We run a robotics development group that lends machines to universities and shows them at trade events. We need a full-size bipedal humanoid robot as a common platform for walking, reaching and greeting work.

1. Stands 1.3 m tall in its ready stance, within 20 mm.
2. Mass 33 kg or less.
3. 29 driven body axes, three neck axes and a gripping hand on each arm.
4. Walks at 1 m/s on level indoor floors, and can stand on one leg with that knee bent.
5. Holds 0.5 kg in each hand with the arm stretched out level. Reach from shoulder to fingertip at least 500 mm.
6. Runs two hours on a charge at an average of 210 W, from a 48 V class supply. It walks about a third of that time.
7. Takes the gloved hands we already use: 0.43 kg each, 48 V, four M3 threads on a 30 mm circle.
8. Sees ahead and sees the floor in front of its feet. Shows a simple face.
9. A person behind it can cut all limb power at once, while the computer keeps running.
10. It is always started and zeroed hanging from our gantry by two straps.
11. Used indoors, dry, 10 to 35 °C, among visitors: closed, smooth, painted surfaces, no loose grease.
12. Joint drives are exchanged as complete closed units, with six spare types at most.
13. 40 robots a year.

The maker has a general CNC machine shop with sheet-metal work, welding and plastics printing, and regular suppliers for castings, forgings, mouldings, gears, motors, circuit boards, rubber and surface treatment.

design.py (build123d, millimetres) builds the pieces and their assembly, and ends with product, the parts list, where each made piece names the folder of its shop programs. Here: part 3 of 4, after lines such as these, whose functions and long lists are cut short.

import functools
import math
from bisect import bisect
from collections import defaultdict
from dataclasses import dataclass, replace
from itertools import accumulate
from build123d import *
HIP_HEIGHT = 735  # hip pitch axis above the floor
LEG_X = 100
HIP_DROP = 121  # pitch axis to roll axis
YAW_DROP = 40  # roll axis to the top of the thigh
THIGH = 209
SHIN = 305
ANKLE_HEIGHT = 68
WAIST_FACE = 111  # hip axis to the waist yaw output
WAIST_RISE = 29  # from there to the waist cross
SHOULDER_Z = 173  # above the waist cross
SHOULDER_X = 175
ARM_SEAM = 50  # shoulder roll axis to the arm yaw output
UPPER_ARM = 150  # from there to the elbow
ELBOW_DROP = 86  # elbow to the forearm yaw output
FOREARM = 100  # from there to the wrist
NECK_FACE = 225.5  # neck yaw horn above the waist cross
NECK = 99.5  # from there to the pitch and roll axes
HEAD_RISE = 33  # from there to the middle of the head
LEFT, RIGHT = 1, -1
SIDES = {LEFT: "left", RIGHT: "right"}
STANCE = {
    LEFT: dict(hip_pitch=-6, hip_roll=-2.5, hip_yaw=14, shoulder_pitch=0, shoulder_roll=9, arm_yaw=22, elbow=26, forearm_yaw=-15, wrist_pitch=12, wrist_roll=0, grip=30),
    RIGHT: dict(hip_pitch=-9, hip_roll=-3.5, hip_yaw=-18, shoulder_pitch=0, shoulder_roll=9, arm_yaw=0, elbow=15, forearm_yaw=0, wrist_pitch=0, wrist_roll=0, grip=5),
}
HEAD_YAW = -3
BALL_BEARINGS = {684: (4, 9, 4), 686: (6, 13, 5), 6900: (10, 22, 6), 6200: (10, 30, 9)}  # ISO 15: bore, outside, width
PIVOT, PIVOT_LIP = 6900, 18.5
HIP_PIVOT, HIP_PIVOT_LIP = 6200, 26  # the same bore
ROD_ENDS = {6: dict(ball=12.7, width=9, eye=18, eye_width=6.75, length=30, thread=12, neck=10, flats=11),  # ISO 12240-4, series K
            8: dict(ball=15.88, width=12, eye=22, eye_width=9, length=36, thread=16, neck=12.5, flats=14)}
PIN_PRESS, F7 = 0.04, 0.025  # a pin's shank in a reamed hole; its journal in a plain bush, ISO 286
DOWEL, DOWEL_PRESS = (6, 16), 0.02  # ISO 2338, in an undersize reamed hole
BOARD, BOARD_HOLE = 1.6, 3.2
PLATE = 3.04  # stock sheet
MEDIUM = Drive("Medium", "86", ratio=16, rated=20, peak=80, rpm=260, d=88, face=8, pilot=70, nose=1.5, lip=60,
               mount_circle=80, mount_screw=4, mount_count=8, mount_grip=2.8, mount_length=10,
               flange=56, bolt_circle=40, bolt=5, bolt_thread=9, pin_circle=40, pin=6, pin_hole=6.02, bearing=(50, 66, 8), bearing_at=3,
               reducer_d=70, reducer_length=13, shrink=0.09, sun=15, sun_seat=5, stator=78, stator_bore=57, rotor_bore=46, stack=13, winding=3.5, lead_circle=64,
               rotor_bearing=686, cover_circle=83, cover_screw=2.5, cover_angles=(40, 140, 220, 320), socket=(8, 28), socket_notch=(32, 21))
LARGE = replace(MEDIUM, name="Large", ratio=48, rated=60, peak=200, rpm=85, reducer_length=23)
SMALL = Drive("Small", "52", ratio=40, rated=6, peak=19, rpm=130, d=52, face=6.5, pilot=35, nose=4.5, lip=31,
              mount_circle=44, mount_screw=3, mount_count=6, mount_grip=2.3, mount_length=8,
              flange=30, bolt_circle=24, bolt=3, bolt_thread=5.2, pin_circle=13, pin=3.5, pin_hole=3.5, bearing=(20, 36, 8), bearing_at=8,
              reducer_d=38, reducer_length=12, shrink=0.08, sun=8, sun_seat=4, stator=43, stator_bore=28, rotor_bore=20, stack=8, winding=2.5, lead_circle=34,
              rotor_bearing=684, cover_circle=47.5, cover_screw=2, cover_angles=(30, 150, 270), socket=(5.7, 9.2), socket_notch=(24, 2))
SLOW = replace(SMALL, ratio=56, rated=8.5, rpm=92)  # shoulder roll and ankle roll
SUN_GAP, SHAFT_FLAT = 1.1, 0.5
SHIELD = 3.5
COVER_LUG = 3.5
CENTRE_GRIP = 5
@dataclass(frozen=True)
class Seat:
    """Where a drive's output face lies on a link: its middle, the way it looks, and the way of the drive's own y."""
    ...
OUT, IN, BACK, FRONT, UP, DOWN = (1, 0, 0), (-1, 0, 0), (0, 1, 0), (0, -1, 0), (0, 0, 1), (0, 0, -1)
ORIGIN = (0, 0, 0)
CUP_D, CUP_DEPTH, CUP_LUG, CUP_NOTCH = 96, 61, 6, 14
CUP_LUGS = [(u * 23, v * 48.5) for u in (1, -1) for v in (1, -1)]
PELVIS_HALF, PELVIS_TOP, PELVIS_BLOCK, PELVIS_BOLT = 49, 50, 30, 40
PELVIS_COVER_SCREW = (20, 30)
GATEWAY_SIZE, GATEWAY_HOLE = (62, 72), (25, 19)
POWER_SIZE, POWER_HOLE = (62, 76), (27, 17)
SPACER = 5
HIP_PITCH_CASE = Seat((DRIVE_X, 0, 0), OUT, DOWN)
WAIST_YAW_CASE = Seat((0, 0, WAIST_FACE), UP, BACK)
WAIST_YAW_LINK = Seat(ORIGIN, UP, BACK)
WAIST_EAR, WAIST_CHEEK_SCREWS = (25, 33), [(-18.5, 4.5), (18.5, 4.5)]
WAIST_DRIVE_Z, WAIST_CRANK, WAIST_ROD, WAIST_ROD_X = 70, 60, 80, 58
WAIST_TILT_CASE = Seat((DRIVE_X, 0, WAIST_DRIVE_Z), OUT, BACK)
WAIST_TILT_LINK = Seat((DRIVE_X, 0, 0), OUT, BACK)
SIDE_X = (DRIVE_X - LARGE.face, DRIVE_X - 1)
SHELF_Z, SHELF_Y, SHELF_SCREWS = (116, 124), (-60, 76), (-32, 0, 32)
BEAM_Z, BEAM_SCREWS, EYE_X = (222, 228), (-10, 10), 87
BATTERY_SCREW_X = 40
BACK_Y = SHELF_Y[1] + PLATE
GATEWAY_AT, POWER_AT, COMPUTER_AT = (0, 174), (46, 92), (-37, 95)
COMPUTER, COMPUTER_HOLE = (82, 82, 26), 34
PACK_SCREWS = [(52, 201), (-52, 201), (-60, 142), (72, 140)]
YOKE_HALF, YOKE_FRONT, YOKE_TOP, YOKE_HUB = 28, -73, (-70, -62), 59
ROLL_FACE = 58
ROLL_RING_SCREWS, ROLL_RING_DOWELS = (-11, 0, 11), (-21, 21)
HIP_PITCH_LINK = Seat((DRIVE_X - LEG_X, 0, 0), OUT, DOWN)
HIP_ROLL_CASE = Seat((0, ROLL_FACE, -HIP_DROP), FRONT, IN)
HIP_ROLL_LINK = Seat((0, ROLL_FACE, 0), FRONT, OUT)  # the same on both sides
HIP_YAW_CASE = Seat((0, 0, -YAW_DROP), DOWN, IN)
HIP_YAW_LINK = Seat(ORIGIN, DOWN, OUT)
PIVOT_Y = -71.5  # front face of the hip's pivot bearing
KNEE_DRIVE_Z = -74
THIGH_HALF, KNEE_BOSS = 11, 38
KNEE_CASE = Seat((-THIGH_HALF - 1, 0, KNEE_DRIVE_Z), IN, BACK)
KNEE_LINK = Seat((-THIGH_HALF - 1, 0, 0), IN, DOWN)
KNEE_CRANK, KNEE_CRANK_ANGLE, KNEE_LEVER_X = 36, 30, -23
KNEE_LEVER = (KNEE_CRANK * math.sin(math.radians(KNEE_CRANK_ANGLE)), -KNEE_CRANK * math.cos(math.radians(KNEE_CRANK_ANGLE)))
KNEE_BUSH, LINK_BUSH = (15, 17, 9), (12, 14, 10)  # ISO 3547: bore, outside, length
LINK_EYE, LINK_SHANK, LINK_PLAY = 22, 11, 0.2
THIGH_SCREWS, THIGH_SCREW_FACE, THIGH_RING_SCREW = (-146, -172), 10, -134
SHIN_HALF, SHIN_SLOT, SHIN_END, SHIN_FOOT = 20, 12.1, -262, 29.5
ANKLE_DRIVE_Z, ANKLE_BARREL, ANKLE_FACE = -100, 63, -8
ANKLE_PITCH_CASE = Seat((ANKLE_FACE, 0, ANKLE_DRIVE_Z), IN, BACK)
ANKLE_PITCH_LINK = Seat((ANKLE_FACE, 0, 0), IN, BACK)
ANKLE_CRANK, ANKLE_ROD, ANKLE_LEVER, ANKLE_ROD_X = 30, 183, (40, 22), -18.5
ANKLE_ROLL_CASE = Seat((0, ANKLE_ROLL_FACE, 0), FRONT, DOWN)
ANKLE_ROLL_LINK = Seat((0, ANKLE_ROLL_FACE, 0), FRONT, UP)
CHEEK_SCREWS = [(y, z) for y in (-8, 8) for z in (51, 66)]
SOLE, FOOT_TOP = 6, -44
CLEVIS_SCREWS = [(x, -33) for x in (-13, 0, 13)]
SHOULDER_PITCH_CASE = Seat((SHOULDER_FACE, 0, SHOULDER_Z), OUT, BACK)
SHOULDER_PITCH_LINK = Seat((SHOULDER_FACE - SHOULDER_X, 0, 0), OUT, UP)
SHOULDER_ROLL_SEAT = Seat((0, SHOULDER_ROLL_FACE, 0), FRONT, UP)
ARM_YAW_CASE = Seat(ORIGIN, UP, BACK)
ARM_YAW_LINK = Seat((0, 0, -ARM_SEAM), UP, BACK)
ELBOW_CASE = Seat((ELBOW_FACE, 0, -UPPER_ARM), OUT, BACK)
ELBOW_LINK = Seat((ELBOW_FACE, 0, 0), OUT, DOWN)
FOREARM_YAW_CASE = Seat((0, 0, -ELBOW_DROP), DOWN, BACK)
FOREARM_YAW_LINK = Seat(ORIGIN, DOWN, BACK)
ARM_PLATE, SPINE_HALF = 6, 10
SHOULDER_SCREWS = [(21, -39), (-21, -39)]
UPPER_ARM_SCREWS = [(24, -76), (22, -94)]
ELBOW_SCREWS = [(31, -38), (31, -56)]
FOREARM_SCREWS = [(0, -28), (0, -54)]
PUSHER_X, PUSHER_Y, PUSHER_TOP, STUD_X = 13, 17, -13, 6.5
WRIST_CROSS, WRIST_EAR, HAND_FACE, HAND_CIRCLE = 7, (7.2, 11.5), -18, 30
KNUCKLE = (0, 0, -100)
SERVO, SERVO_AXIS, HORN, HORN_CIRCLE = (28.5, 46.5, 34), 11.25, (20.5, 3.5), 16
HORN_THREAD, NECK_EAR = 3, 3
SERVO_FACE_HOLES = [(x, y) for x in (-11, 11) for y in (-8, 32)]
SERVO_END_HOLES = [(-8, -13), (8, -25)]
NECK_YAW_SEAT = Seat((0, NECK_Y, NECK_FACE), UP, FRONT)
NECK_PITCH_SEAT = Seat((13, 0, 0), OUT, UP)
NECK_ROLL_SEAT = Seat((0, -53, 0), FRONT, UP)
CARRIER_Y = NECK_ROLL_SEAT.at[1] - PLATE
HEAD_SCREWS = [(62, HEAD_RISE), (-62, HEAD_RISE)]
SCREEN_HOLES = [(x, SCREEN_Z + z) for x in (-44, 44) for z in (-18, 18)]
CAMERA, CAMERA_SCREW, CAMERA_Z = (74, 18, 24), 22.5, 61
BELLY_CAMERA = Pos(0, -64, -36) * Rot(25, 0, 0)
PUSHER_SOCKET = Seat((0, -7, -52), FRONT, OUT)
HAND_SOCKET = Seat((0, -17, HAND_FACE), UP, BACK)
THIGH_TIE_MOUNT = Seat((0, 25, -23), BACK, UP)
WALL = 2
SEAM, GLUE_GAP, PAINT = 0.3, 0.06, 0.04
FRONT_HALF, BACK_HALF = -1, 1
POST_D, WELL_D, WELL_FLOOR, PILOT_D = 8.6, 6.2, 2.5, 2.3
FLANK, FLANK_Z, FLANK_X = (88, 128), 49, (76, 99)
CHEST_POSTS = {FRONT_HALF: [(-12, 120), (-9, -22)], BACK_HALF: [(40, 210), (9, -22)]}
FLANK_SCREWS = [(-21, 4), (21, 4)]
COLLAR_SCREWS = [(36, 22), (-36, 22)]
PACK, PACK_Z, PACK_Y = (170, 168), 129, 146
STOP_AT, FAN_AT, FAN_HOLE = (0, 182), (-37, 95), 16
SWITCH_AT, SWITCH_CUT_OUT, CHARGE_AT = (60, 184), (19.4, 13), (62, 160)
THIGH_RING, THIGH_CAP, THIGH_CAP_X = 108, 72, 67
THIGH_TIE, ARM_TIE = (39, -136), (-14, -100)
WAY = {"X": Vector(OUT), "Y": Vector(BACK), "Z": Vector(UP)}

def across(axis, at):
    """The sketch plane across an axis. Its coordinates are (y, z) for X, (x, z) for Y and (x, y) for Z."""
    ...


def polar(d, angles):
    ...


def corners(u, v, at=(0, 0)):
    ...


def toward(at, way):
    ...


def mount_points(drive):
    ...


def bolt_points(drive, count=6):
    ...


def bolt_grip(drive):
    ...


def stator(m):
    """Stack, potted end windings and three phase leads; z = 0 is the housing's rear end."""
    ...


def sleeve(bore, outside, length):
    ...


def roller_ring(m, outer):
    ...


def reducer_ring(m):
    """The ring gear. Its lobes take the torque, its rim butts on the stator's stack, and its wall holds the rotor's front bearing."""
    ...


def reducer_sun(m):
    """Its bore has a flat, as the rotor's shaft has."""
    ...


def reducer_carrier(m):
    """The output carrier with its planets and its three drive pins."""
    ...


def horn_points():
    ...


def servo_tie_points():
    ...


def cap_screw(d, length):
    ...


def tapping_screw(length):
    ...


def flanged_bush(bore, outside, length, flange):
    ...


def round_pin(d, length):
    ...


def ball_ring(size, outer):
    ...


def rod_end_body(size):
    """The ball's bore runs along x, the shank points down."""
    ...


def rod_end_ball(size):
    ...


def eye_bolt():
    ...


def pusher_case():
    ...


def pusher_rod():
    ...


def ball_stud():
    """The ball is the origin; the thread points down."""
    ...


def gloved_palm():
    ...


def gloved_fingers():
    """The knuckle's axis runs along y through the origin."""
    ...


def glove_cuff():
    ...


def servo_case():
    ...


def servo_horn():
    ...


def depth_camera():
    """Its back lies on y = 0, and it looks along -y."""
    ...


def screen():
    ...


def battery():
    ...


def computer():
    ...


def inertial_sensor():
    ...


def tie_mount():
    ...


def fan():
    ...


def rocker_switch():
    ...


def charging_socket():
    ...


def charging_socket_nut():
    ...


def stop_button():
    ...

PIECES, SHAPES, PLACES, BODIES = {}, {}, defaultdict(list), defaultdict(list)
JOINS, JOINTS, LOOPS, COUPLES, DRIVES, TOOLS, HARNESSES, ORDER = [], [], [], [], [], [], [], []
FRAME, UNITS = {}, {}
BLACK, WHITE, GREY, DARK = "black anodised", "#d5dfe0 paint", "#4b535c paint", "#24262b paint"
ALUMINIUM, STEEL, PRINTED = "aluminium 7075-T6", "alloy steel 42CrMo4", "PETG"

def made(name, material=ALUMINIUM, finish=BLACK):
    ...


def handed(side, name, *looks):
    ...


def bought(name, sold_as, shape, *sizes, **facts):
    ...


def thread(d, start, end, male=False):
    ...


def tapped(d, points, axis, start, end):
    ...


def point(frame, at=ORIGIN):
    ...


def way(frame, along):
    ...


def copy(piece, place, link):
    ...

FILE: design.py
class Bench:
    """A sub-assembly, put together step by step."""

    def __init__(self, name):
        self.name, self.steps = name, []

    def put(self, names, frame=None, side=None, travel=60):
        self.steps.append({"put": [names] if isinstance(names, str) else list(names), **({"from": way(frame, side), "travel": travel} if side else {})})
        return names

    def fit(self, piece, place, link, side=None, travel=60, to=None, by="press"):
        name = self.put(copy(piece, place, link), place, side, travel)
        if to:
            JOINS.append([name, to, by])
        return name

    def screws(self, d, length, frame, points, axis, at, sign, link, well=2):
        """Screws whose heads bear at that place on the axis and look along it (sign 1) or against it. Those that go into metal get medium threadlocker."""
        piece = (bought(f"Cover screw {length}", f"TAPPING 2.9x{length}", tapping_screw, length, finish="blackened steel") if d == 2.9 else
                 bought(f"Screw M{d}x{length}", f"ISO4762 M{d}x{length}", cap_screw, d, length, finish="blackened steel"))
        names = [copy(piece, frame * toward(across(axis, at).from_local_coords(p), WAY[axis] * sign), link) for p in points]
        return self.put(names, frame, tuple(WAY[axis] * sign), length + well)

    def bearing(self, size, place, link, turning, side, seat, by="press"):
        """A ball bearing in its seat; gives its inner ring."""
        outer, inner = (copy(bought(f"Bearing {size} {ring}", f"BEARING {size}", ball_ring, size, ring == "outer"), place, b) for ring, b in (("outer", link), ("inner", turning)))
        self.put([outer, inner], place, side, 12)
        JOINS.append([outer, seat, by])
        return inner

    def mount(self, unit, travel=80):
        """A drive goes into its seat from behind."""
        self.put(unit["group"], unit["case"], DOWN, travel)
        self.case_screws(unit)

    def case_screws(self, unit):
        m = unit["drive"]
        self.screws(m.mount_screw, m.mount_length, unit["case"], mount_points(m), "Z", m.mount_grip - m.face, 1, unit["on"])

    def output_screws(self, unit, count=6, plate=None):
        m = unit["drive"]
        grip = plate or bolt_grip(m)
        self.screws(m.bolt, 2 * round((grip + m.bolt_thread) / 2), unit["output"], bolt_points(m, count), "Z", grip, 1, unit["moves"])

    def done(self):
        ORDER.append({"group": self.name, "steps": self.steps})
        return "@" + self.name


def hinge(name, on, moves, at, axis, limits=None, angle=0):
    """A joint at a point of one link, and the frame of the next link in the stance."""
    FRAME[moves] = FRAME[on] * Location(at, axis, angle)
    JOINTS.append({"name": name, "type": "hinge", "on": on, "moves": moves, "at": point(FRAME[on], at), "axis": way(FRAME[on], axis),
                   **({"range": [round(v - angle, 1) for v in limits]} if limits else {})})
    return FRAME[moves]


def motor(joint, by, rated, peak, speed, **more):
    DRIVES.append({"joint": joint, "by": by, "rated": rated, "peak": peak, "speed": speed, **more})


def joint_drive(name, m, on, case, moves, output, turns=None, leverage=1, upright=False, **more):
    """Builds one drive. case and output: its frame on the link that holds it and on the one that it turns; turns and leverage: the hinge of its crank, if it has one, and that linkage's ratio."""
    bench, rotor, size = Bench(name + " drive"), name + " rotor", m.family
    end, (shaft, _, width) = case * Pos(0, 0, -m.housing_end), BALL_BEARINGS[m.rotor_bearing]
    rollers = "crossed roller bearing {} x {} x {}, sealed".format(*m.bearing)
    gears, reducer = "Slow" if m is SLOW else m.name, f"planetary reducer set {m.reducer_d} x {m.reducer_length}, {m.ratio}:1, {m.peak} N m peak"
    engine = f"frameless torque motor {m.stator} x {m.stack}, bore {m.rotor_bore}, 48 V, " + {"86": "1.4 N m, 5.5 N m peak, 4200 rpm", "52": "0.17 N m, 0.55 N m peak, 5200 rpm"}[size]
    grams = {"Large": (46, 34, 175, 215, 18, 255, 75), "Medium": (46, 34, 85, 105, 8, 255, 75), "Small": (24, 16, 35, 40, 1.2, 62, 16)}[m.name]
    steel = dict(material="bearing steel", finish="ground steel")

    housing = bench.fit(made(f"{m.name} housing"), case, on)
    outer = copy(bought(f"Output bearing {size} outer", rollers, roller_ring, m, True, grams=grams[0], **steel), case * Pos(0, 0, -m.reducer_at), on)
    inner = copy(bought(f"Output bearing {size} inner", rollers, roller_ring, m, False, grams=grams[1], **steel), output * Pos(0, 0, -m.reducer_at), moves)
    bench.put([outer, inner], case, DOWN)
    bench.fit(made(f"Output flange {size}"), output, moves, UP, 20, to=inner)
    ring = copy(bought(f"{gears} reducer ring", reducer, reducer_ring, m, grams=grams[2], **steel), case, on)
    carrier = copy(bought(f"{gears} reducer carrier", reducer, reducer_carrier, m, grams=grams[3], threads=tapped(m.bolt, [(0, 0)], "Z", -m.reducer_at, -m.reducer_at - 6), **steel), output, moves)
    sun = copy(bought(f"{gears} reducer sun", reducer, reducer_sun, m, grams=grams[4], **steel), case * Pos(0, 0, 0.5 + SUN_GAP - m.motor_at), rotor)
    bench.put([ring, carrier, sun], case, DOWN, 70)
    bench.screws(m.bolt, 10, output, [(0, 0)], "Z", CENTRE_GRIP - m.reducer_at, 1, moves)
    coils = bench.fit(bought(f"Stator {size}", engine, stator, m, grams=grams[5], material="laminated silicon steel", finish="copper"), end, on, DOWN, 40, to=housing, by="glue")

    # Both bearings are pressed on the bare rotor; it then slides into sun, ring gear and shield, which hold it with retaining compound.
    aside, shield = Bench(rotor), copy(made(f"End shield {size}"), end, on)
    hub = aside.fit(made(f"Rotor hub {size}", finish="aluminium"), end, rotor)
    magnets = aside.fit(bought(f"Rotor {size}", engine, sleeve, m.rotor_bore, m.stator_bore - 1, m.stack, grams=grams[6], material="steel ring with neodymium magnets", finish="nickel"),
                        end * Pos(0, 0, m.winding + 1.5), rotor, UP, 30, to=hub, by="glue")
    front = aside.bearing(m.rotor_bearing, case * Pos(0, 0, 0.5 - width - m.motor_at), on, rotor, UP, ring, "glue")
    rear = aside.bearing(m.rotor_bearing, end * Pos(0, 0, -1), on, rotor, DOWN, shield, "glue")
    bench.put(aside.done(), case, DOWN, 40)
    bench.put(shield, case, DOWN, 20)
    bench.fit(bought(f"Encoder magnet {size}", f"MAGNET {shaft}x2", round_pin, shaft, 2), end * Pos(0, 0, -3), rotor, DOWN, 10, to=hub, by="glue")
    board = bench.fit(made(f"Driver board {size}" + " upright" * upright, "FR4", "green"), end * Pos(0, 0, -SHIELD) * Rot(0, 180, 0), on, UP, 10, to=coils, by="solder")
    bench.fit(made(f"Drive cover {size}"), end * Pos(0, 0, -SHIELD), on, DOWN, 20)
    bench.screws(m.cover_screw, 12, end, polar(m.cover_circle, m.cover_angles), "Z", -SHIELD - COVER_LUG, -1, on)
    JOINS.extend([[outer, housing, "press"], [ring, housing, "press"], [sun, hub, "glue"], [front, hub, "press"], [rear, hub, "press"]])

    JOINTS.append({"name": rotor, "type": "hinge", "on": on, "moves": rotor, "at": point(end), "axis": way(case, UP)})
    axis = next(j["axis"] for j in JOINTS if j["name"] == (turns or name))
    COUPLES.append({"follows": rotor, "drive": turns or name, "ratio": m.ratio * round(Vector(axis).dot(Vector(way(case, UP)))), "between": [sun, carrier], "unit": True})
    motor(name, [coils, magnets], round(m.rated * leverage, 1), round(m.peak * leverage), round(m.rpm * 6 / leverage), **more)
    UNITS[name] = dict(group=bench.done(), drive=m, on=on, case=case, moves=moves, output=output, board=board, upright=upright)
    return UNITS[name]


def seated(name, m, side, on, case_seat_, moves, link_seat, **more):
    return joint_drive(name, m, on, FRAME[on] * case_seat_.place(side), moves, FRAME[moves] * link_seat.place(side), **more)


def turned_round(side):
    """Puts a piece that serves both sides on the right."""
    return Rot(0, 0, 90 - 90 * side)


def push_rod(bench, name, piece, size, length, place, top, bottom, top_side, bottom_side):
    """A rod with its two rod ends, bolted to two links. place: the upper ball, with the rod hanging down and the bolts along x."""
    s, aside = ROD_ENDS[size], Bench(name)
    sold_as, grams = {6: ("rod end SI6 T/K, M6 inside, bore 6", (19.6, 5.4)), 8: ("rod end SI8 T/K, M8 inside, bore 8", (32.7, 10.3))}[size]
    eye = bought(f"Rod end M{size}", sold_as, rod_end_body, size, material="zinc steel", finish="blackened steel", grams=grams[0], threads=tapped(size, [(0, 0)], "Z", -s["length"], s["thread"] - s["length"]))
    ball = bought(f"Rod end ball M{size}", sold_as, rod_end_ball, size, material="bearing steel", finish="chrome", grams=grams[1])
    aside.fit(piece, place * Pos(0, 0, -length / 2), name)
    ends = [(place, top, top_side), (place * Pos(0, 0, -length) * Rot(180, 0, 0), bottom, bottom_side)]
    for at, link, _ in ends:
        aside.put([copy(eye, at, name), copy(ball, at, link)], at, UP, 20)
    bench.put(aside.done(), place, BACK, 40)
    for at, link, sign in ends:
        screw, shim = {6: (16, 1), 8: (25, 0)}[size]
        if shim:
            bench.fit(bought("Rod end shim", "shim ring 6 x 12 x 1, steel, DIN 988", sleeve, 6.1, 12, shim, material="steel", finish="blackened steel", grams=0.66),
                      at * toward((sign * s["width"] / 2, 0, 0), (sign, 0, 0)), link, UP, 5)
        bench.screws(size, screw, at, [(0, 0)], "X", sign * (s["width"] / 2 + shim), sign, link)


def servo(bench, name, seat, on, moves, side):
    sold_as = "bus servo 28.5 x 46.5 x 34, 12 V, 4.1 N m"
    ends = tapped(2.5, SERVO_END_HOLES, "Y", SERVO[1] - SERVO_AXIS, SERVO[1] - SERVO_AXIS - 6)
    case = copy(bought("Neck servo", sold_as, servo_case, grams=77, material="aluminium", finish=BLACK, threads=tapped(2.5, SERVO_FACE_HOLES, "Z", -HORN[1], -HORN[1] - 6) + ends), seat[0], on)
    horn = copy(bought("Neck servo horn", sold_as, servo_horn, grams=5, material="aluminium", finish="aluminium", threads=tapped(2, horn_points(), "Z", 0, 0.1 - HORN[1])), seat[1], moves)
    bench.put([case, horn], seat[0], side, 20)
    motor(name, [case, horn], 1.4, 4.1, 270)
    UNITS[name] = dict(case=seat[0], copy=case)


def build_pelvis(robot):
    pelvis, halves = FRAME["pelvis"], []
    for side, word in SIDES.items():
        hinge(f"{word} hip pitch", "pelvis", f"{word} hip yoke", (side * LEG_X, 0, 0), OUT, (-100, 45), STANCE[side]["hip_pitch"])
        unit = seated(f"{word} hip pitch", LARGE, side, "pelvis", HIP_PITCH_CASE, f"{word} hip yoke", HIP_PITCH_LINK)
        half = Bench(f"{word} pelvis half")
        half.fit(made("Pelvis half"), pelvis * turned_round(side), "pelvis")
        half.mount(unit)
        halves.append(half.done())
    robot.put(halves[0])
    robot.put(halves[1], pelvis, IN, 20)
    for side in SIDES:
        robot.screws(4, 16, pelvis * turned_round(side), [(PELVIS_BOLT, PELVIS_BOLT), (PELVIS_BOLT, -PELVIS_BOLT)], "X", 8, 1, "pelvis")
    hinge("waist yaw", "pelvis", "waist yoke", (0, 0, WAIST_FACE), UP, (-60, 60))
    cupped(robot, seated("waist yaw", MEDIUM, LEFT, "pelvis", WAIST_YAW_CASE, "waist yoke", WAIST_YAW_LINK))
    x, z = GATEWAY_HOLE
    robot.fit(bought("Inertial sensor", "inertial sensor module, 9 axes, 3.3 V, serial", inertial_sensor, grams=20, material="aluminium", finish="red paint"), pelvis, "pelvis", FRONT, 20)
    robot.screws(3, 8, pelvis, [(x, z), (-x, z)], "Y", -PELVIS_HALF - 2.5, -1, "pelvis")
    spaced_board(robot, "Gateway board", pelvis * Seat((0, PELVIS_HALF, 0), BACK, UP).place(), GATEWAY_HOLE, 12, "pelvis")


def cupped(robot, unit):
    """A medium drive in its cup, bolted down by the cup's lugs."""
    cup = Bench(unit["group"][1:] + " in its cup")
    cup.fit(made("Drive cup"), unit["case"], unit["on"])
    cup.mount(unit)
    robot.put(cup.done(), unit["case"], UP, 20)
    robot.screws(4, 12, unit["case"], CUP_LUGS, "Z", CUP_LUG - CUP_DEPTH, 1, unit["on"])


def spaced_board(bench, name, face, hole, screw, link):
    spacer = bought("Spacer", "round spacer M3 x 5, bore 3.2, outside 6, nylon", sleeve, 3.2, 6, SPACER, material="pa6", finish="natural white nylon", grams=0.115)
    bench.put([copy(spacer, face * Pos(*p), link) for p in corners(*hole)], face, UP, 10)
    bench.fit(made(name, "FR4", "green"), face * Pos(0, 0, SPACER), link, UP, 20)
    bench.screws(3, screw, face, corners(*hole), "Z", SPACER + BOARD, 1, link)


def knee_bend(thigh):
    """The knee angle that brings the sole to the floor."""
    knee = thigh * Pos(0, 0, -THIGH)
    back, up = way(knee, BACK)[2], way(knee, UP)[2]
    return math.degrees(math.acos((knee.position.Z - ANKLE_HEIGHT) / SHIN / math.hypot(back, up)) - math.atan2(back, up))


def ankle_linkage(pitch):
    """The angles of crank and rod at this pitch of the foot."""
    _, y, z = (Location((0, 0, -SHIN - ANKLE_DRIVE_Z), OUT, pitch) * Pos(0, *ANKLE_LEVER)).position
    span = math.hypot(y, z)
    swing = math.atan2(z, y) + math.acos((ANKLE_CRANK ** 2 + span ** 2 - ANKLE_ROD ** 2) / (2 * ANKLE_CRANK * span))
    return math.degrees(swing), math.degrees(math.asin((y - ANKLE_CRANK * math.cos(swing)) / ANKLE_ROD))

def build_leg(robot, side):
    word, a = SIDES[side], STANCE[side]
    of = lambda name: f"{word} {name}"
    outward, inward = (side, 0, 0), (-side, 0, 0)
    yoke = FRAME[of("hip yoke")]
    cradle = hinge(of("hip roll"), of("hip yoke"), of("hip cradle"), (0, 0, -HIP_DROP), (0, -side, 0), (-15, 60), a["hip_roll"])
    thigh = hinge(of("hip yaw"), of("hip cradle"), of("thigh"), (0, 0, -YAW_DROP), (0, 0, side), (-60, 60), a["hip_yaw"])
    knee = knee_bend(thigh)
    shin = hinge(of("knee"), of("thigh"), of("shin"), (0, 0, -THIGH), OUT, (0, 120), knee)
    crank = hinge(of("knee crank"), of("thigh"), of("knee crank"), (0, 0, KNEE_DRIVE_Z), OUT, (0, 120), knee)
    link_x = side * (KNEE_LEVER_X - LINK_PLAY - LINK_BUSH[2] / 2)
    link = hinge(of("knee link"), of("knee crank"), of("knee link"), (link_x, *KNEE_LEVER), OUT, (-120, 0), -knee)
    LOOPS.append({"between": [of("knee link"), of("shin")], "at": point(shin, (link_x, *KNEE_LEVER)), "axis": way(shin, OUT)})
    plumb = way(shin.inverse(), UP)
    pitch, roll = math.degrees(math.atan2(-plumb[1], plumb[2])), math.degrees(math.asin(plumb[0]))
    cross = hinge(of("ankle pitch"), of("shin"), of("ankle cross"), (0, 0, -SHIN), OUT, (-25, 25), pitch)
    foot = hinge(of("ankle roll"), of("ankle cross"), of("foot"), ORIGIN, BACK, (-20, 20), roll)
    swing, lean = ankle_linkage(pitch)
    lever = hinge(of("ankle crank"), of("shin"), of("ankle crank"), (0, 0, ANKLE_DRIVE_Z), OUT, (ankle_linkage(-25)[0] - 1, ankle_linkage(25)[0] + 1), swing)
    rod = hinge(of("ankle rod"), of("ankle crank"), of("ankle rod"), (side * ANKLE_ROD_X, ANKLE_CRANK, 0), OUT, (-35, 52), lean - swing)
    LOOPS.append({"between": [of("ankle rod"), of("ankle cross")], "at": point(cross, (side * ANKLE_ROD_X, *ANKLE_LEVER)), "axis": way(shin, OUT)})

    # hip
    roll_unit = joint_drive(of("hip roll"), LARGE, of("hip yoke"), yoke * HIP_ROLL_CASE.place(side), of("hip cradle"), cradle * HIP_ROLL_LINK.place())
    yaw_unit = seated(of("hip yaw"), MEDIUM, side, of("hip cradle"), HIP_YAW_CASE, of("thigh"), HIP_YAW_LINK)
    hip = Bench(of("leg"))
    hip.fit(made("Roll ring"), yoke, of("hip yoke"))
    hip.mount(roll_unit)
    cradle_copy = hip.fit(made("Hip cradle"), cradle, of("hip cradle"), FRONT, 20)
    hip.output_screws(roll_unit, plate=7)
    hip.mount(yaw_unit)

    # thigh
    thigh_copy = hip.fit(handed(side, "thigh"), thigh, of("thigh"), DOWN, 20)
    hip.output_screws(yaw_unit, count=4, plate=7)
    hip.fit(bought("Tie mount", "self-adhesive cable tie mount 14 x 7", tie_mount, material="pa6", finish="black plastic", grams=0.3), thigh * THIGH_TIE_MOUNT.place(), of("thigh"), UP, 10, to=thigh_copy, by="glue")
    lined = dict(material="mild steel strip with sintered bronze and PTFE lining", finish="tin-plated steel")
    bush = bought("Knee bush", "flanged composite bush 15 x 17 x 9, flange 23", flanged_bush, *KNEE_BUSH, 23, grams=4.8, **lined)
    for v in (1, -1):
        hip.fit(bush, thigh * toward((v * THIGH_HALF, 0, -THIGH), (v, 0, 0)), of("thigh"), UP, 12, to=thigh_copy)
    arm = crank * Rot(KNEE_CRANK_ANGLE, 0, 0) * turned_round(side)
    knee_unit = joint_drive(of("knee"), LARGE, of("thigh"), thigh * KNEE_CASE.place(side), of("knee crank"), arm * KNEE_LINK.place(), turns=of("knee crank"))
    hip.mount(knee_unit)
    bar = Bench(of("knee link"))
    link_copy = bar.fit(made("Knee link"), link, of("knee link"))
    bush = bought("Link bush", "wrapped composite bush 12 x 14 x 10", sleeve, LINK_BUSH[0], LINK_BUSH[1] + PIN_PRESS, LINK_BUSH[2], grams=3.1, **lined)
    for z in (0, -THIGH - KNEE_DRIVE_Z):
        bar.fit(bush, link * toward((-LINK_BUSH[2] / 2, 0, z), OUT), of("knee link"), UP, 12, to=link_copy)
    link_pin, pin_seat = made("Link pin", STEEL, "blackened steel"), toward((side * KNEE_LEVER_X, *KNEE_LEVER), inward)
    pinned = Bench(of("knee crank"))  # the pin is pressed in on the bench, so that the drive's bearing is spared
    crank_copy = pinned.fit(made("Knee crank"), arm, of("knee crank"))
    pinned.put(bar.done(), link, inward, 10)
    pinned.fit(link_pin, crank * pin_seat, of("knee crank"), UP, 23, to=crank_copy)
    hip.put(pinned.done(), arm, IN, 10)
    hip.output_screws(knee_unit)

    # shin, ankle and foot
    shoe = Bench(of("shoe"))
    foot_copy = shoe.fit(made("Foot"), foot, of("foot"))
    shoe.fit(made("Foot clevis"), foot, of("foot"), UP, 20)
    shoe.screws(5, 20, foot, CLEVIS_SCREWS, "Z", FOOT_TOP - 11, -1, of("foot"))
    shoe.fit(made("Sole", "rubber NR", "black rubber"), foot * Pos(0, 0, -ANKLE_HEIGHT), of("foot"), DOWN, 10, to=foot_copy, by="glue")
    foot_unit = seated(of("ankle roll"), SLOW, side, of("ankle cross"), ANKLE_ROLL_CASE, of("foot"), ANKLE_ROLL_LINK, upright=True)
    ankle = Bench(of("ankle"))
    cross_copy = ankle.fit(handed(side, "ankle cross"), cross, of("ankle cross"))
    ankle.mount(foot_unit)
    ankle.put(shoe.done(), foot, FRONT, 10)
    ankle.output_screws(foot_unit)
    arm = lever * Rot(0, 90 - 90 * side, 0)
    pitch_unit = joint_drive(of("ankle pitch"), SMALL, of("shin"), shin * ANKLE_PITCH_CASE.place(side), of("ankle crank"), arm * ANKLE_PITCH_LINK.place(), turns=of("ankle crank"),
                             leverage=ANKLE_LEVER[0] / ANKLE_CRANK)  # the ratio with the foot level; it changes over the range
    leg = Bench(of("lower leg"))
    shin_copy = leg.fit(handed(side, "shin"), shin, of("shin"))
    leg.mount(pitch_unit)
    leg.fit(made("Ankle crank"), arm, of("ankle crank"), IN, 20)
    leg.output_screws(pitch_unit)
    leg.put(ankle.done(), shin, DOWN, 20)
    for v in SIDES:
        cheek, place = Bench(of(f"ankle, {SIDES[v]} cheek")), shin * Pos(0, 0, -SHIN) * turned_round(v)
        seat = cheek.fit(made("Ankle cheek"), place, of("shin"))
        JOINS.append([cheek.bearing(PIVOT, place * toward((SHIN_FOOT + 0.5, 0, 0), OUT), of("shin"), of("ankle cross"), DOWN, seat), cross_copy, "press"])
        leg.put(cheek.done(), place, OUT, 15)
        leg.screws(4, 10, place, CHEEK_SCREWS, "X", SHIN_FOOT + 2.8, 1, of("shin"))
    push_rod(leg, of("ankle rod"), made("Ankle rod"), 6, ANKLE_ROD, rod, of("ankle crank"), of("ankle cross"), -side, side)

    # knee
    hip.put(leg.done(), shin, DOWN, 50)
    hip.fit(made("Knee pin", STEEL, "blackened steel"), shin * toward((-side * SHIN_HALF, 0, 0), inward), of("shin"), UP, 45, to=shin_copy)
    hip.fit(bought("Knee washer", "large washer M6, ISO 7093, 6.4 x 18 x 1.6", sleeve, 6.4, 18, 1.6, material="steel", finish="blackened steel", grams=2.8),
            shin * toward((side * SHIN_HALF, 0, 0), outward), of("shin"), UP, 10)
    hip.screws(6, 12, shin, [(0, 0)], "X", side * (SHIN_HALF + 1.6), side, of("shin"))
    hip.fit(link_pin, shin * pin_seat, of("shin"), UP, 23, to=shin_copy)

    # the leg goes into the yoke from behind
    yoke_copy = robot.fit(handed(side, "hip yoke"), yoke, of("hip yoke"), outward, 20)
    robot.output_screws(UNITS[of("hip pitch")], plate=7)
    pivot = robot.bearing(HIP_PIVOT, yoke * toward((0, PIVOT_Y, -HIP_DROP), BACK), of("hip yoke"), of("hip cradle"), DOWN, yoke_copy)
    JOINS.append([pivot, cradle_copy, "press"])
    for x in ROLL_RING_DOWELS:
        robot.fit(bought("Dowel", "ISO2338 {}x{}".format(*DOWEL), round_pin, *DOWEL), yoke * toward((x, ROLL_FACE + MEDIUM.face - DOWEL[1], YOKE_TOP[1]), BACK), of("hip yoke"), UP, 15, to=yoke_copy)
    robot.put(hip.done(), yoke, BACK, 140)
    robot.screws(5, 16, yoke, [(x, YOKE_TOP[1]) for x in ROLL_RING_SCREWS], "Y", ROLL_FACE + MEDIUM.face, 1, of("hip yoke"))


def build_torso(robot):
    yoke = FRAME["waist yoke"]
    cross = hinge("waist roll", "waist yoke", "waist cross", (0, 0, WAIST_RISE), BACK, (-15, 15))
    torso = hinge("waist pitch", "waist cross", "torso", ORIGIN, OUT, (-15, 30))  # the frame's range; with the covers on, the chest meets the pelvis at 10 degrees forward
    yoke_copy = robot.fit(made("Waist yoke"), yoke, "waist yoke", UP, 10)
    robot.output_screws(UNITS["waist yaw"])
    rings = [robot.bearing(PIVOT, cross * toward((0, WAIST_EAR[0], 0), BACK), "waist yoke", "waist cross", DOWN, yoke_copy)]
    cross_copy = robot.fit(made("Waist cross", STEEL, "blackened steel"), cross, "waist cross", FRONT, 20)
    cheek = Bench("waist cheek")
    seat = cheek.fit(made("Waist cheek"), yoke, "waist yoke")
    rings.append(cheek.bearing(PIVOT, cross * toward((0, -WAIST_EAR[0], 0), FRONT), "waist yoke", "waist cross", DOWN, seat))
    robot.put(cheek.done(), yoke, FRONT, 15)
    robot.screws(4, 16, yoke, WAIST_CHEEK_SCREWS, "Y", -WAIST_EAR[1], -1, "waist yoke")
    shelf = [(y, sum(SHELF_Z) / 2) for y in SHELF_SCREWS]
    for (side, word), (name, other) in zip(SIDES.items(), (("waist pitch", "waist roll"), ("waist roll", "waist pitch"))):
        crank, rod, place = f"{word} waist crank", f"{word} waist rod", torso * turned_round(side)
        hinge(crank, "torso", crank, (0, 0, WAIST_DRIVE_Z), OUT, (-50, 35))
        top = FRAME[crank] * Pos(side * WAIST_ROD_X, WAIST_CRANK, 0)
        JOINTS.append({"name": rod, "type": "ball", "on": crank, "moves": rod, "at": point(top), "axis": way(top, UP), "range": [-35, 35]})
        LOOPS.append({"between": [rod, "waist yoke"], "type": "ball", "at": point(top, (0, 0, -WAIST_ROD)), "axis": way(top, OUT)})
        unit = seated(name, LARGE, side, "torso", WAIST_TILT_CASE, crank, WAIST_TILT_LINK, turns=crank, **{"with": other})  # both drives work both axes; each axis lists one
        flank = Bench(f"{word} torso side")
        seat = flank.fit(made("Torso side"), place, "torso")
        rings.append(flank.bearing(PIVOT, place * toward((SIDE_X[0] - 0.5, 0, 0), OUT), "torso", "waist cross", DOWN, seat))
        flank.mount(unit)
        flank.fit(made("Waist crank"), FRAME[crank] * Rot(0, 90 - 90 * side, 0), crank, OUT, 15)
        flank.output_screws(unit)
        if side == LEFT:
            flank.fit(made("Battery shelf"), torso, "torso", IN, 20)
            flank.screws(4, 10, place, shelf, "X", SIDE_X[0] + 2.8, 1, "torso")
        robot.put(flank.done(), place, OUT, 20)
        push_rod(robot, rod, made("Waist rod", STEEL, "blackened steel"), 8, WAIST_ROD, top, crank, "waist yoke", -side, side)
    robot.screws(4, 10, torso * turned_round(RIGHT), shelf, "X", SIDE_X[0] + 2.8, 1, "torso")
    JOINS.extend([ring, cross_copy, "press"] for ring in rings)

    for side, word in SIDES.items():
        hinge(f"{word} shoulder pitch", "torso", f"{word} shoulder", (side * SHOULDER_X, 0, SHOULDER_Z), OUT, (-150, 150), STANCE[side]["shoulder_pitch"])
        cupped(robot, seated(f"{word} shoulder pitch", MEDIUM, side, "torso", SHOULDER_PITCH_CASE, f"{word} shoulder", SHOULDER_PITCH_LINK))
    neck = hinge("neck yaw", "torso", "neck", NECK_YAW_SEAT.at, UP, (-60, 60), HEAD_YAW)
    beam = Bench("shoulder beam")
    beam.fit(made("Shoulder beam"), torso, "torso")
    servo(beam, "neck yaw", (torso * NECK_YAW_SEAT.place(), neck), "torso", "neck", DOWN)
    beam.screws(2.5, 10, torso * NECK_YAW_SEAT.place(), SERVO_FACE_HOLES, "Z", BEAM_Z[1] - NECK_FACE, 1, "torso")
    robot.put(beam.done(), torso, UP, 50)
    robot.screws(4, 10, torso, corners(sum(SIDE_X) / 2, BEAM_SCREWS[1]), "Z", BEAM_Z[0] + 2.5, 1, "torso")
    eye = bought("Lifting eye", "eye bolt M5, long collar, 60 kg, stainless A2", eye_bolt, material="stainless steel", finish="stainless steel", grams=12, threads=[thread(5, ORIGIN, (0, 0, -6), True)])
    robot.put([copy(eye, torso * Pos(side * EYE_X, 0, BEAM_Z[1]), "torso") for side in SIDES], torso, UP, 12)

    on_plate = lambda at, mark: torso * Seat((at[0], BACK_Y, at[1]), BACK, mark).place()
    robot.fit(made("Back plate", "aluminium 5052-H32", "aluminium"), torso, "torso", BACK, 20)
    robot.screws(4, 10, torso, shelf, "Y", BACK_Y, 1, "torso")
    robot.fit(bought("Computer", "embedded x86 computer 82 x 82, 12 V 25 W, two EtherCAT ports", computer, grams=260, material="aluminium", finish=DARK), on_plate(COMPUTER_AT, UP), "torso", UP, 20)
    robot.screws(3, 10, on_plate(COMPUTER_AT, UP), corners(COMPUTER_HOLE, COMPUTER_HOLE), "Z", SPACER + BOARD, 1, "torso")
    spaced_board(robot, "Gateway board", on_plate(GATEWAY_AT, OUT), GATEWAY_HOLE, 10, "torso")
    spaced_board(robot, "Power board", on_plate(POWER_AT, UP), POWER_HOLE, 10, "torso")
    robot.fit(bought("Battery", "lithium-ion battery pack 13S2P, 46.8 V 10 Ah, with protection board, thermistor, switch input and charge port", battery, grams=2100, material="ABS", finish="dark blue plastic"), torso, "torso", FRONT, 150)
    robot.screws(4, 10, torso, [(v * BATTERY_SCREW_X, sum(SHELF_Z) / 2) for v in (1, -1)], "Y", SHELF_Y[0] - 3, -1, "torso")


def build_hand(side):
    """Wrist and hand."""
    word, a = SIDES[side], STANCE[side]
    of = lambda name: f"{word} {name}"
    cross = hinge(of("wrist pitch"), of("forearm"), of("wrist cross"), (0, 0, -FOREARM), OUT, (-25, 25), a["wrist_pitch"])
    hand = hinge(of("wrist roll"), of("wrist cross"), of("hand"), ORIGIN, (0, -side, 0), (-25, 25), a["wrist_roll"])
    fingers = hinge(of("grip"), of("hand"), of("fingers"), KNUCKLE, (0, side, 0), (0, 80), a["grip"])
    sold_as, glove = f"{word} robot hand with grip servo, 48 V, 30 N, in a knitted glove", dict(material="PA6", finish="#a5182c plastic")
    either = lambda shape: shape() if side == LEFT else mirror(shape(), Plane.YZ)
    bench, screws = Bench(of("hand")), polar(HAND_CIRCLE, range(45, 360, 90))
    pair = bench.put([copy(bought(f"{word.title()} hand", sold_as, either, gloved_palm, grams=330, threads=tapped(3, screws, "Z", HAND_FACE, HAND_FACE - 7), **glove), hand, of("hand")),
                      copy(bought(f"{word.title()} fingers", sold_as, either, gloved_fingers, grams=100, **glove), fingers, of("fingers"))])
    motor(of("grip"), pair, 1.5, 2.2, 150)
    TOOLS.append({"on": pair[0], "at": point(hand, (-side * 25, 0, KNUCKLE[2])), "payload_kg": 0.5})
    bench.fit(made("Hand plate"), hand, of("hand"), UP, 10)
    bench.screws(3, 8, hand, screws, "Z", HAND_FACE + 3, 1, of("hand"))
    block = bench.fit(made("Wrist cross", STEEL, "blackened steel"), cross, of("wrist cross"), UP, 15)
    for v in (BACK, FRONT):
        wrist_pin(bench, side, block, v)
    return bench.done(), block


def wrist_pin(bench, side, block, along):
    link = f"{SIDES[side]} wrist cross"
    bench.fit(bought("Wrist pin", "ISO2338 3x8", round_pin, 3, 8), FRAME[link] * toward(Vector(along) * (WRIST_EAR[1] - 8.5), along), link, UP, 20, to=block)


def pushers(bench, side):
    of = lambda name: f"{SIDES[side]} {name}"
    forearm, hand = FRAME[of("forearm")], FRAME[of("hand")]
    sold_as = "linear servo actuator 14 mm, 48 V, 110 N, stroke 26, with ball ends"
    stud = bought("Pusher ball stud", sold_as, ball_stud, material="steel", finish="steel", grams=1.5, threads=[thread(3, (0, 0, STUD_X - PUSHER_X), (0, 0, STUD_X - PUSHER_X - 5), True)])
    for v, label, name, other in ((side, "outer", "wrist pitch", "wrist roll"), (-side, "inner", "wrist roll", "wrist pitch")):
        top, low = forearm * toward((v * PUSHER_X, PUSHER_Y, PUSHER_TOP), (v, 0, 0)), hand * toward((v * PUSHER_X, PUSHER_Y, 0), (v, 0, 0))
        along = (top.position - low.position).normalized()
        line = lambda at: Plane(at.position, x_dir=Vector(way(forearm, BACK)).cross(along), z_dir=along).location
        case, rod = of(f"{label} pusher"), of(f"{label} pusher rod")
        pair = [copy(bought("Pusher", sold_as, pusher_case, material="aluminium", finish=BLACK, grams=60), line(top), case),
                copy(bought("Pusher rod", sold_as, pusher_rod, material="steel", finish="steel", grams=8), line(low), rod)]
        bench.put([*pair, copy(stud, top, of("forearm")), copy(stud, low, of("hand"))], forearm, (v, 0, 0), 12)
        JOINTS.append({"name": case, "type": "ball", "on": of("forearm"), "moves": case, "at": point(top), "axis": list(along), "range": [-5, 5]})
        JOINTS.append({"name": rod, "type": "slide", "on": case, "moves": rod, "at": point(line(low), (0, 0, 30)), "axis": list(along), "range": [-13, 13]})
        LOOPS.append({"between": [rod, of("hand")], "type": "ball", "at": point(low), "axis": way(low, UP)})
        motor(of(name), pair, 1.2, 1.8, 90, **{"with": of(other)})  # both pushers work both axes; each axis lists one
        UNITS[case] = dict(case=line(top), copy=pair[0])


def build_arm(robot, side):
    word, a = SIDES[side], STANCE[side]
    of = lambda name: f"{word} {name}"
    shoulder = FRAME[of("shoulder")]
    link = hinge(of("shoulder roll"), of("shoulder"), of("shoulder link"), ORIGIN, (0, -side, 0), (-5, 120), a["shoulder_roll"])
    upper = hinge(of("arm yaw"), of("shoulder link"), of("upper arm"), (0, 0, -ARM_SEAM), (0, 0, side), (-100, 100), a["arm_yaw"])
    elbow = hinge(of("elbow"), of("upper arm"), of("elbow link"), (0, 0, -UPPER_ARM), IN, (0, 115), a["elbow"])
    forearm = hinge(of("forearm yaw"), of("elbow link"), of("forearm"), (0, 0, -ELBOW_DROP), (0, 0, side), (-100, 100), a["forearm_yaw"])
    roll_unit = seated(of("shoulder roll"), SLOW, side, of("shoulder"), SHOULDER_ROLL_SEAT, of("shoulder link"), SHOULDER_ROLL_SEAT, upright=True)
    yaw_unit = seated(of("arm yaw"), SMALL, side, of("upper arm"), ARM_YAW_CASE, of("shoulder link"), ARM_YAW_LINK)
    elbow_unit = seated(of("elbow"), SMALL, side, of("upper arm"), ELBOW_CASE, of("elbow link"), ELBOW_LINK)
    twist_unit = seated(of("forearm yaw"), SMALL, side, of("elbow link"), FOREARM_YAW_CASE, of("forearm"), FOREARM_YAW_LINK)
    hand, block = build_hand(side)

    lower = Bench(of("lower arm"))
    lower.fit(made("Elbow link"), elbow * turned_round(side), of("elbow link"))
    lower.mount(twist_unit, 20)
    lower.fit(made("Forearm"), forearm, of("forearm"), DOWN, 10)
    lower.output_screws(twist_unit, count=4, plate=ARM_PLATE)
    lower.put(hand, forearm, DOWN, 20)
    for v in (OUT, IN):
        wrist_pin(lower, side, block, v)
    pushers(lower, side)

    arm = Bench(of("arm"))
    arm.fit(handed(side, "upper arm"), upper, of("upper arm"))
    arm.steps.append({"put": [yaw_unit["group"]], "path": [way(upper, (0, 0, -10)), way(upper, (-side * 70, 0, 0))]})
    arm.case_screws(yaw_unit)
    arm.fit(made("Shoulder link"), link, of("shoulder link"), UP, 10)
    arm.output_screws(yaw_unit)
    arm.mount(elbow_unit)
    arm.put(lower.done(), elbow, (side, 0, 0), 70)
    arm.output_screws(elbow_unit)

    robot.fit(handed(side, "shoulder bracket"), shoulder, of("shoulder"), (side, 0, 0), 10)
    robot.output_screws(UNITS[of("shoulder pitch")], count=4)
    robot.mount(roll_unit, 50)
    robot.put(arm.done(), link, FRONT, 70)
    robot.output_screws(roll_unit)


def camera(bench, place, link, grip):
    screws = [(CAMERA_SCREW, 0), (-CAMERA_SCREW, 0)]
    bench.fit(bought("Depth camera", "stereo depth camera 74 x 18, USB, 5 V 2 W", depth_camera, grams=60, material="aluminium", finish="aluminium", inside="black plastic", threads=tapped(3, screws, "Y", 0, -7)),
              place, link, FRONT, 35)
    bench.screws(3, 8, place, screws, "Y", grip, 1, link)


def build_head(robot):
    neck = FRAME["neck"]
    tilt = hinge("neck pitch", "neck", "neck tilt", (0, 0, NECK), OUT, (-25, 25))
    head = hinge("neck roll", "neck tilt", "head", ORIGIN, BACK, (-15, 15))
    robot.fit(made("Collar", PRINTED, GREY), FRAME["torso"] * Pos(0, 0, PAINT), "torso", UP, 40)
    robot.screws(3, 8, FRAME["torso"], COLLAR_SCREWS, "Z", BEAM_Z[1] + PAINT + WELL_FLOOR, 1, "torso")
    robot.fit(made("Neck post"), neck, "neck", UP, 40)
    robot.screws(2, 12, neck, horn_points(), "Z", 12 - HORN_THREAD, 1, "neck")
    tie = Bench("neck tilt")
    tie.fit(made("Servo tie", "aluminium 5052-H32"), tilt * Pos(0, 0, SERVO[1] - SERVO_AXIS), "neck tilt")
    servo(tie, "neck pitch", [tilt * NECK_PITCH_SEAT.place()] * 2, "neck tilt", "neck", FRONT)
    servo(tie, "neck roll", [tilt * NECK_ROLL_SEAT.place()] * 2, "neck tilt", "head", FRONT)
    tie.screws(2.5, 8, tilt, servo_tie_points(), "Z", SERVO[1] - SERVO_AXIS + PLATE, 1, "neck tilt")
    robot.put(tie.done(), tilt, IN, 10)
    robot.screws(2, 6, tilt, horn_points(), "X", NECK_PITCH_SEAT.at[0] + NECK_EAR, 1, "neck")
    robot.fit(made("Head carrier", "aluminium 5052-H32"), head, "head", FRONT, 10)
    robot.screws(2, 6, head, horn_points(), "Y", CARRIER_Y, -1, "head")
    robot.fit(bought("Screen", "LCD face screen 104 x 52, USB, 5 V 1.5 W", screen, grams=70, material="glass", finish="black plastic", threads=tapped(3, SCREEN_HOLES, "Y", CARRIER_Y, CARRIER_Y - 7)),
              head, "head", FRONT, 15)
    robot.screws(3, 8, head, SCREEN_HOLES, "Y", CARRIER_Y + PLATE, 1, "head")
    camera(robot, head * Pos(0, CARRIER_Y, CAMERA_Z), "head", PLATE)
    face = Bench("face")
    shell = face.fit(made("Head front", PRINTED, WHITE), head, "head")
    bezel = face.fit(made("Bezel", PRINTED, GREY), head, "head", FRONT, 10, to=shell, by="glue")
    face.fit(made("Visor", "acrylic", "#15171d plastic"), head, "head", FRONT, 15, to=bezel, by="glue")  # smoked sheet, through which the lit screen shows
    for side in SIDES:
        face.fit(made("Ear", PRINTED, GREY), head * Pos(0, 0, HEAD_RISE) * Rot(0, 90 - 90 * side, 0) * Pos(GLUE_GAP, 0, -HEAD_RISE), "head", OUT, 25, to=shell, by="glue")
    robot.put(face.done(), head, FRONT, 110)
    robot.fit(made("Head back", PRINTED, WHITE), head, "head", BACK, 90)
    robot.screws(2.9, 16, head, HEAD_SCREWS, "Y", CARRIER_Y + PLATE + WELL_FLOOR, 1, "head")


def cover_torso(robot):
    pelvis, torso = FRAME["pelvis"], FRAME["torso"]
    x, y = PELVIS_COVER_SCREW
    for name, half in (("Pelvis front cover", FRONT_HALF), ("Pelvis back cover", BACK_HALF)):
        robot.fit(made(name, PRINTED, WHITE), pelvis, "pelvis", (0, half, 0), 80)
        robot.screws(3, 8, pelvis, [(x, half * y), (-x, half * y)], "Z", -PELVIS_HALF - WELL_FLOOR, -1, "pelvis", well=30)
    chest = Bench("chest")
    cover = chest.fit(made("Chest cover", PRINTED, WHITE), torso, "torso")
    chest.fit(made("Oval panel", PRINTED, GREY), torso * Pos(0, -GLUE_GAP, 0), "torso", FRONT, 15, to=cover, by="glue")
    camera(chest, torso * BELLY_CAMERA, "torso", 3)
    robot.put(chest.done(), torso, FRONT, 90)
    robot.fit(made("Back cover", PRINTED, WHITE), torso, "torso", BACK, 120)
    for side in SIDES:
        place = torso * turned_round(side)
        robot.screws(3, 8, torso, CHEST_POSTS[FRONT_HALF] + CHEST_POSTS[BACK_HALF], "X", side * (SIDE_X[1] + WELL_FLOOR + PAINT), side, "torso", well=50)
        robot.fit(made("Flank panel", PRINTED, DARK), place, "torso", OUT, 30)
        robot.screws(3, 30, place, FLANK_SCREWS, "X", FLANK_X[1] - 4, 1, "torso")
    pack, wall = Bench("backpack"), lambda at, y: torso * Seat((at[0], y, at[1]), BACK, UP).place()
    shell = pack.fit(made("Backpack", PRINTED, DARK), torso, "torso")
    pack.fit(bought("Fan", "axial fan 40 x 40 x 10, 12 V 1 W, 11 m3/h", fan, grams=17, material="pbt, glass-filled", finish="black plastic"), wall(FAN_AT, PACK_Y - WALL - 10), "torso", DOWN, 20)
    pack.screws(2.9, 9.5, torso, corners(FAN_HOLE, FAN_HOLE, FAN_AT), "Y", PACK_Y, 1, "torso")
    sold_as = "mushroom stop switch for a 16 mm hole, latching, 1 NC, 60 V 1 A"
    pack.fit(bought("Stop button", sold_as, stop_button, grams=16, material="pa6", finish="red plastic", threads=[thread(16, (0, 0, -0.5), (0, 0, -9.5), True)]), wall(STOP_AT, PACK_Y), "torso", UP, 35)
    pack.fit(bought("Stop button nut", "panel nut M16 x 1", sleeve, 16, 20, 4, grams=1.5, material="pa6", finish="grey plastic", threads=[thread(16, ORIGIN, (0, 0, 4))]),
             wall(STOP_AT, PACK_Y - WALL - 4), "torso", DOWN, 30)
    pack.fit(bought("Main switch", "snap-in rocker switch 21 x 15, on-off, 6 A", rocker_switch, grams=3.7, material="pa66", finish="black plastic"),
             wall(SWITCH_AT, PACK_Y), "torso", UP, 20, to=shell, by="snap")
    sold_as, plated = "GX12 panel socket, 2 pins, 125 V 5 A", dict(material="zinc alloy, nickel plated", finish="nickel")
    pack.fit(bought("Charging socket", sold_as, charging_socket, grams=6, threads=[thread(12, ORIGIN, (0, 0, 9.5), True)], **plated), wall(CHARGE_AT, PACK_Y - WALL), "torso", DOWN, 20)
    pack.fit(bought("Charging socket nut", "panel nut M12 x 1", charging_socket_nut, grams=1, threads=[thread(12, ORIGIN, (0, 0, 2))], **plated), wall(CHARGE_AT, PACK_Y), "torso", UP, 15)
    robot.put(pack.done(), torso, BACK, 70)
    robot.screws(3, 6, torso, PACK_SCREWS, "Y", BACK_Y + WELL_FLOOR, 1, "torso")


def cover_limbs(robot, side):
    of = lambda name: f"{SIDES[side]} {name}"
    for name, link, points, face, screw in (("thigh", "thigh", [(0, z) for z in THIGH_SCREWS], THIGH_SCREW_FACE, 32), ("shoulder", "shoulder link", SHOULDER_SCREWS, 18, 16),
                                            ("upper arm", "upper arm", UPPER_ARM_SCREWS, SPINE_HALF, 32), ("elbow", "elbow link", ELBOW_SCREWS, SPINE_HALF, 32),
                                            ("Forearm", "forearm", FOREARM_SCREWS, 5.5, 22)):
        for half, along in (("front", (0, -0.96, -0.28) if name == "elbow" else FRONT), ("back", BACK)):
            piece = made(f"{name} {half} cover", PRINTED, WHITE) if link == "forearm" else handed(side, f"{name} {half} cover", PRINTED, WHITE)
            robot.fit(piece, FRAME[of(link)], of(link), along, 45)
        robot.screws(2.9, screw, FRAME[of(link)], [(side * x, z) for x, z in points], "Y", face + WELL_FLOOR, 1, of(link))
    thigh = FRAME[of("thigh")]
    ring = robot.fit(handed(side, "thigh ring", PRINTED, "#353a44 paint"), thigh, of("thigh"), (side, 0, 0), 50)
    robot.screws(3, 8, thigh, [(0, THIGH_RING_SCREW)], "X", side * (THIGH_HALF + WELL_FLOOR), side, of("thigh"))
    robot.fit(made("Thigh cap", PRINTED, "#70757a paint"), thigh * toward((side * THIGH_CAP_X, 0, KNEE_DRIVE_Z), (side, 0, 0)), of("thigh"), UP, 10, to=ring, by="glue")
    cuff = copy(bought("Glove cuff", "knitted elastic cuff band", glove_cuff, grams=6, material="fabric", finish="#a5182c plastic"), FRAME[of("hand")], of("hand"))
    robot.steps.append({"put": [cuff], "in_place": "opened"})
    JOINS.append([cuff, f"{SIDES[side].title()} hand-1", "press"])  # the cuff is knitted in one with the glove, and its stretch holds it


def build_robot():
    robot = Bench("robot")
    FRAME["pelvis"], BODIES["pelvis"] = Pos(0, 0, HIP_HEIGHT), []
    build_pelvis(robot)
    for side in SIDES:
        build_leg(robot, side)
    build_torso(robot)
    build_head(robot)
    cover_torso(robot)
    for side in SIDES:
        build_arm(robot, side)
    for side in SIDES:
        cover_limbs(robot, side)
    ORDER.extend(robot.steps)


# ---------------------------------------------------------------- wiring
# Battery rail: 13S pack, 46.8 V, 20 A fuse on the power board -> contactor and 12 V converter ("battery").
#   The main switch works the pack's protection board, which cuts the whole rail; the charging socket feeds the pack through its blocking diode, 54.6 V 2 A ("switch and charger").
# 48 V drive rail, behind the contactor, with pre-charge and braking clamp: 8 A to each gateway ("upper trunk", "lower trunk"), there a 10 A fuse for each CAN FD bus.
#   Lower gateway: bus 1 and 2, a leg each (hip pitch, roll, yaw, knee, ankle pitch, roll); bus 3, waist yaw; serial port and 3.3 V, inertial sensor.
#   Upper gateway: bus 1, the two waist drives; bus 2 and 3, an arm each (shoulder pitch, roll, arm yaw, elbow, forearm yaw, two pushers, hand); serial port, neck servos.
#   Each stator's leads are soldered into its own driver board, which carries its encoder; a cable named after the drive brings supply and bus. No drive has a brake.
#   The last drive on a bus has its 120 ohm link closed.
# 12 V rail, 5 A, not cut by the stop button: computer 2 A, neck servos 1.5 A ("head"), fan 0.1 A and contactor coil 0.1 A through the stop button ("backpack").
# 5 V from the computer's USB headers, 0.4 A each: head camera and screen ("head"), belly camera.
def spot(link, x, y, z, side=LEFT):
    """A point of a link; on a limb, as on the left side."""
    return point(FRAME.get(link) or FRAME[f"{SIDES[side]} {link}"], (side * x, y, z))


def plug(board, ref):
    return {"board": board, "ref": ref, "keyed": "label"}


def drive_plug(name, hint, side=LEFT):
    """That socket of a drive which lies further along the hint, and its number of pins."""
    unit = UNITS.get(name) or UNITS[f"{SIDES[side]} {name}"]
    first = Vector(way(unit["case"], OUT)).dot(Vector(way(FRAME[unit["on"]], (side * hint[0], *hint[1:])))) > 0
    return plug(unit["board"], "J1" if first else "J2"), 4 if unit["drive"].family == SMALL.family else 6


def socket_end(name, kind, seat):
    piece, count = name.rsplit("-", 1)
    frame = PLACES[piece][int(count) - 1] * seat.place()
    return {"on": name, "by": kind, "at": point(frame), "out": way(frame, UP), "row": way(frame, OUT), "keyed": "label"}


class Harness:
    def __init__(self, name, after=None, side=LEFT, **ends):
        self.side, self.entry = side, {"name": name, **({"after": after} if after else {}), "ends": ends, "holds": {}, "runs": [], "wires": [], "cables": []}
        HARNESSES.append(self.entry)

    def hold(self, key, link, at, along, **how):
        frame = FRAME.get(link) or FRAME[f"{SIDES[self.side]} {link}"]
        self.entry["holds"][key] = {**how, "at": spot(link, *at, self.side), "along": way(frame, (self.side * along[0], *along[1:]))}
        return self

    def run(self, *via, cover="braid"):
        self.entry["runs"].append({"via": [spot(*v, self.side) if isinstance(v, tuple) else v for v in via], **({"cover": cover} if cover else {})})
        return self

    def wires(self, start, end, *cores):
        self.entry["wires"] += [[net, f"{start}.{a}", f"{end}.{b}", f"AWG{size} silicone {colour}", amps] for net, a, b, size, colour, amps in cores]
        return self

    def supply(self, start, end, net, size, amps):
        return self.wires(start, end, ("GND", 1, 1, size, "black", amps), (net, 2, 2, size, "red", amps))

    def bus(self, start, end, pins, amps, size=20, channel=""):
        (a, b), net = (n // 2 for n in pins), lambda name: f"{name}{channel}>{name}" if channel else name
        pairs = min(a, b) - 1
        for k in range(1, pairs + 1):
            self.wires(start, end, ("GND", k, k, size, "black", amps / pairs), (net("+48V"), a + k, b + k, size, "red", amps / pairs))
        return self.wires(start, end, (net("CANL"), a, b, 26, "green", 0.05), (net("CANH"), 2 * a, 2 * b, 26, "yellow", 0.05))

    def data(self, start, end, nets, amps=0.05):
        self.entry["cables"].append({"kind": "4x0.08 screened twisted-pair robot cable", "d": 2.6, "from": start, "to": end,
                                     "cores": [[net, str(k), str(k), colour, amps] for k, (net, colour) in enumerate(zip(nets, ("red", "white", "green", "black")), 1)]})
        return self


ETHERCAT, USB = ("TX+", "TX-", "RX+", "RX-"), ("+5V", "D-", "D+", "GND")


def bus_cable(name, start, end, amps, *via, side=LEFT, after=None, ties=()):
    """One link of a daisy chain. start and end: a drive and a hint, or a gateway and its channel."""
    channel = f"_{start[1]}" if start[0].startswith("Gateway") else ""
    (a, a_pins), (b, b_pins) = (plug(start[0], f"J{start[1]}"), 6) if channel else drive_plug(*start, side), drive_plug(*end, side)
    cable = Harness(name, after, side, a=a, b=b).run("a", *via, "b").bus("a", "b", (a_pins, b_pins), amps, channel=channel)
    for key, bar, *place in ties:
        cable.hold(key, *place, tie=bar)
    return cable


def wire_leg(side):
    k, word = 1 + (side == RIGHT), SIDES[side].title()
    link = lambda start, end, *rest, **more: bus_cable(f"{SIDES[side]} {end[0]}", start, end, *rest, side=side, **more)
    link(("Gateway board-1", k), ("hip pitch", BACK), 6, 100, ("pelvis", 11, 57, -62), ("pelvis", 9, 34, -74), ("pelvis", 7, 10, -62))
    link(("hip pitch", FRONT), ("hip roll", UP), 5, 296, ("pelvis", 9, -8, -75), ("pelvis", 12, 15, -160), ("hip yoke", -86, 85, -165), ("hip yoke", -74, 126, -118))
    link(("hip roll", DOWN), ("hip yaw", BACK), 4, 155, ("hip yoke", -60, 116, -129), ("hip yoke", -68, 60, -120), ("hip cradle", -61, 14, 15))
    link(("hip yaw", FRONT), ("knee", UP), 4, 155, ("hip cradle", -62, -8, 8), ("hip cradle", -66, 2, -32), ("thigh", -40, 31, -22), "neck",
         106, ("thigh", 25, 38, -21), ("thigh", 46, 62, -28), ("thigh", 54, 66, -58), ties=[("neck", f"Tie mount-{k}", "thigh", (0, 32, -23), OUT)])
    link(("knee", DOWN), ("ankle pitch", UP), 2, 72, ("thigh", 53, 60, -92), "cover", 186, ("thigh", 47, 34, -205), ("shin", 38, 26, -45), ("shin", 42, 42, -84),
         ties=[("cover", f"{word} thigh back cover-1", "thigh", (THIGH_TIE[0] + 2.5, 48.5, THIGH_TIE[1]), DOWN)])
    link(("ankle pitch", DOWN), ("ankle roll", OUT), 1, 285, ("shin", 42, 42, -115), ("shin", 25, 75, -220), ("ankle cross", 8, 80, 10), ("ankle cross", 6, 58, -9))


def wire_arm(side):
    word, k = SIDES[side], 1 + (side == RIGHT)
    link = lambda start, end, *rest, **more: bus_cable(f"{word} {end[0]}", start, end, *rest, side=side, **more)
    over_board = [125, ("torso", 34, 117, 161), ("torso", 58, 112, 170)] if side == LEFT else [75, ("torso", 60, 89, 184)]
    link(("Gateway board-2", 4 - k), ("shoulder pitch", UP), 3, *over_board, ("torso", 75, 72, 181), after="Battery-1")
    link(("shoulder pitch", DOWN), ("shoulder roll", IN), 3, 275, ("torso", 81, 57, 165), ("torso", 104, 60, 161), ("torso", 126, 58, 140), ("torso", 130, 50, 95), ("shoulder", -25, 75, -45),
         ("shoulder", -8, 62, 6), after="Battery-1")
    link(("shoulder roll", OUT), ("arm yaw", OUT), 2.5, 175, ("shoulder", 8, 58, 5), ("shoulder link", 12, 72, -45), ("upper arm", 8, 50, -50))
    link(("arm yaw", IN), ("elbow", UP), 2, 62, ("upper arm", -7, 39, -60), "cover", 62, ("upper arm", -24, 39, -136),
         ties=[("cover", f"{word.title()} upper arm back cover-1", "upper arm", (ARM_TIE[0], 30.8, ARM_TIE[1]), DOWN)])
    link(("elbow", DOWN), ("forearm yaw", IN), 1.5, 128, ("upper arm", -22, 45, -156), ("elbow link", 2, 52, -16), ("elbow link", -7, 42, -34))
    wrist = Harness(f"{word} wrist", f"@{word} arm", side, a=drive_plug("forearm yaw", OUT, side)[0], hand=socket_end(f"{word.title()} hand-1", "JST GH 4", HAND_SOCKET),
                    **{key: socket_end(UNITS[f"{word} {key} pusher"]["copy"], "JST PH 4", PUSHER_SOCKET) for key in ("inner", "outer")})
    wrist.hold("spine", "forearm", (-8, 0, -36), DOWN, tie=f"Forearm-{k}")
    wrist.run("a", 155, ("elbow link", 6, 42, -42), ("elbow link", -12, 44, -68), ("forearm", -35, 12, -4), ("forearm", -16, 0, -16), "spine", 38, ("forearm", -11, -3, -56), "inner")
    wrist.run("inner", 55, ("forearm", -10, -6, -66), ("forearm", 0, -11, -66), ("forearm", 10, -6, -66), "outer", cover=None)
    wrist.run("outer", 70, ("forearm", 13, -4, -70), ("forearm", 9, -14, -88), ("hand", 0, -16, -2), "hand", cover=None)
    for start, end, amps in (("a", "inner", 0.9), ("inner", "outer", 0.6), ("outer", "hand", 0.3)):
        wrist.bus(start, end, (4, 4), amps, size=28)
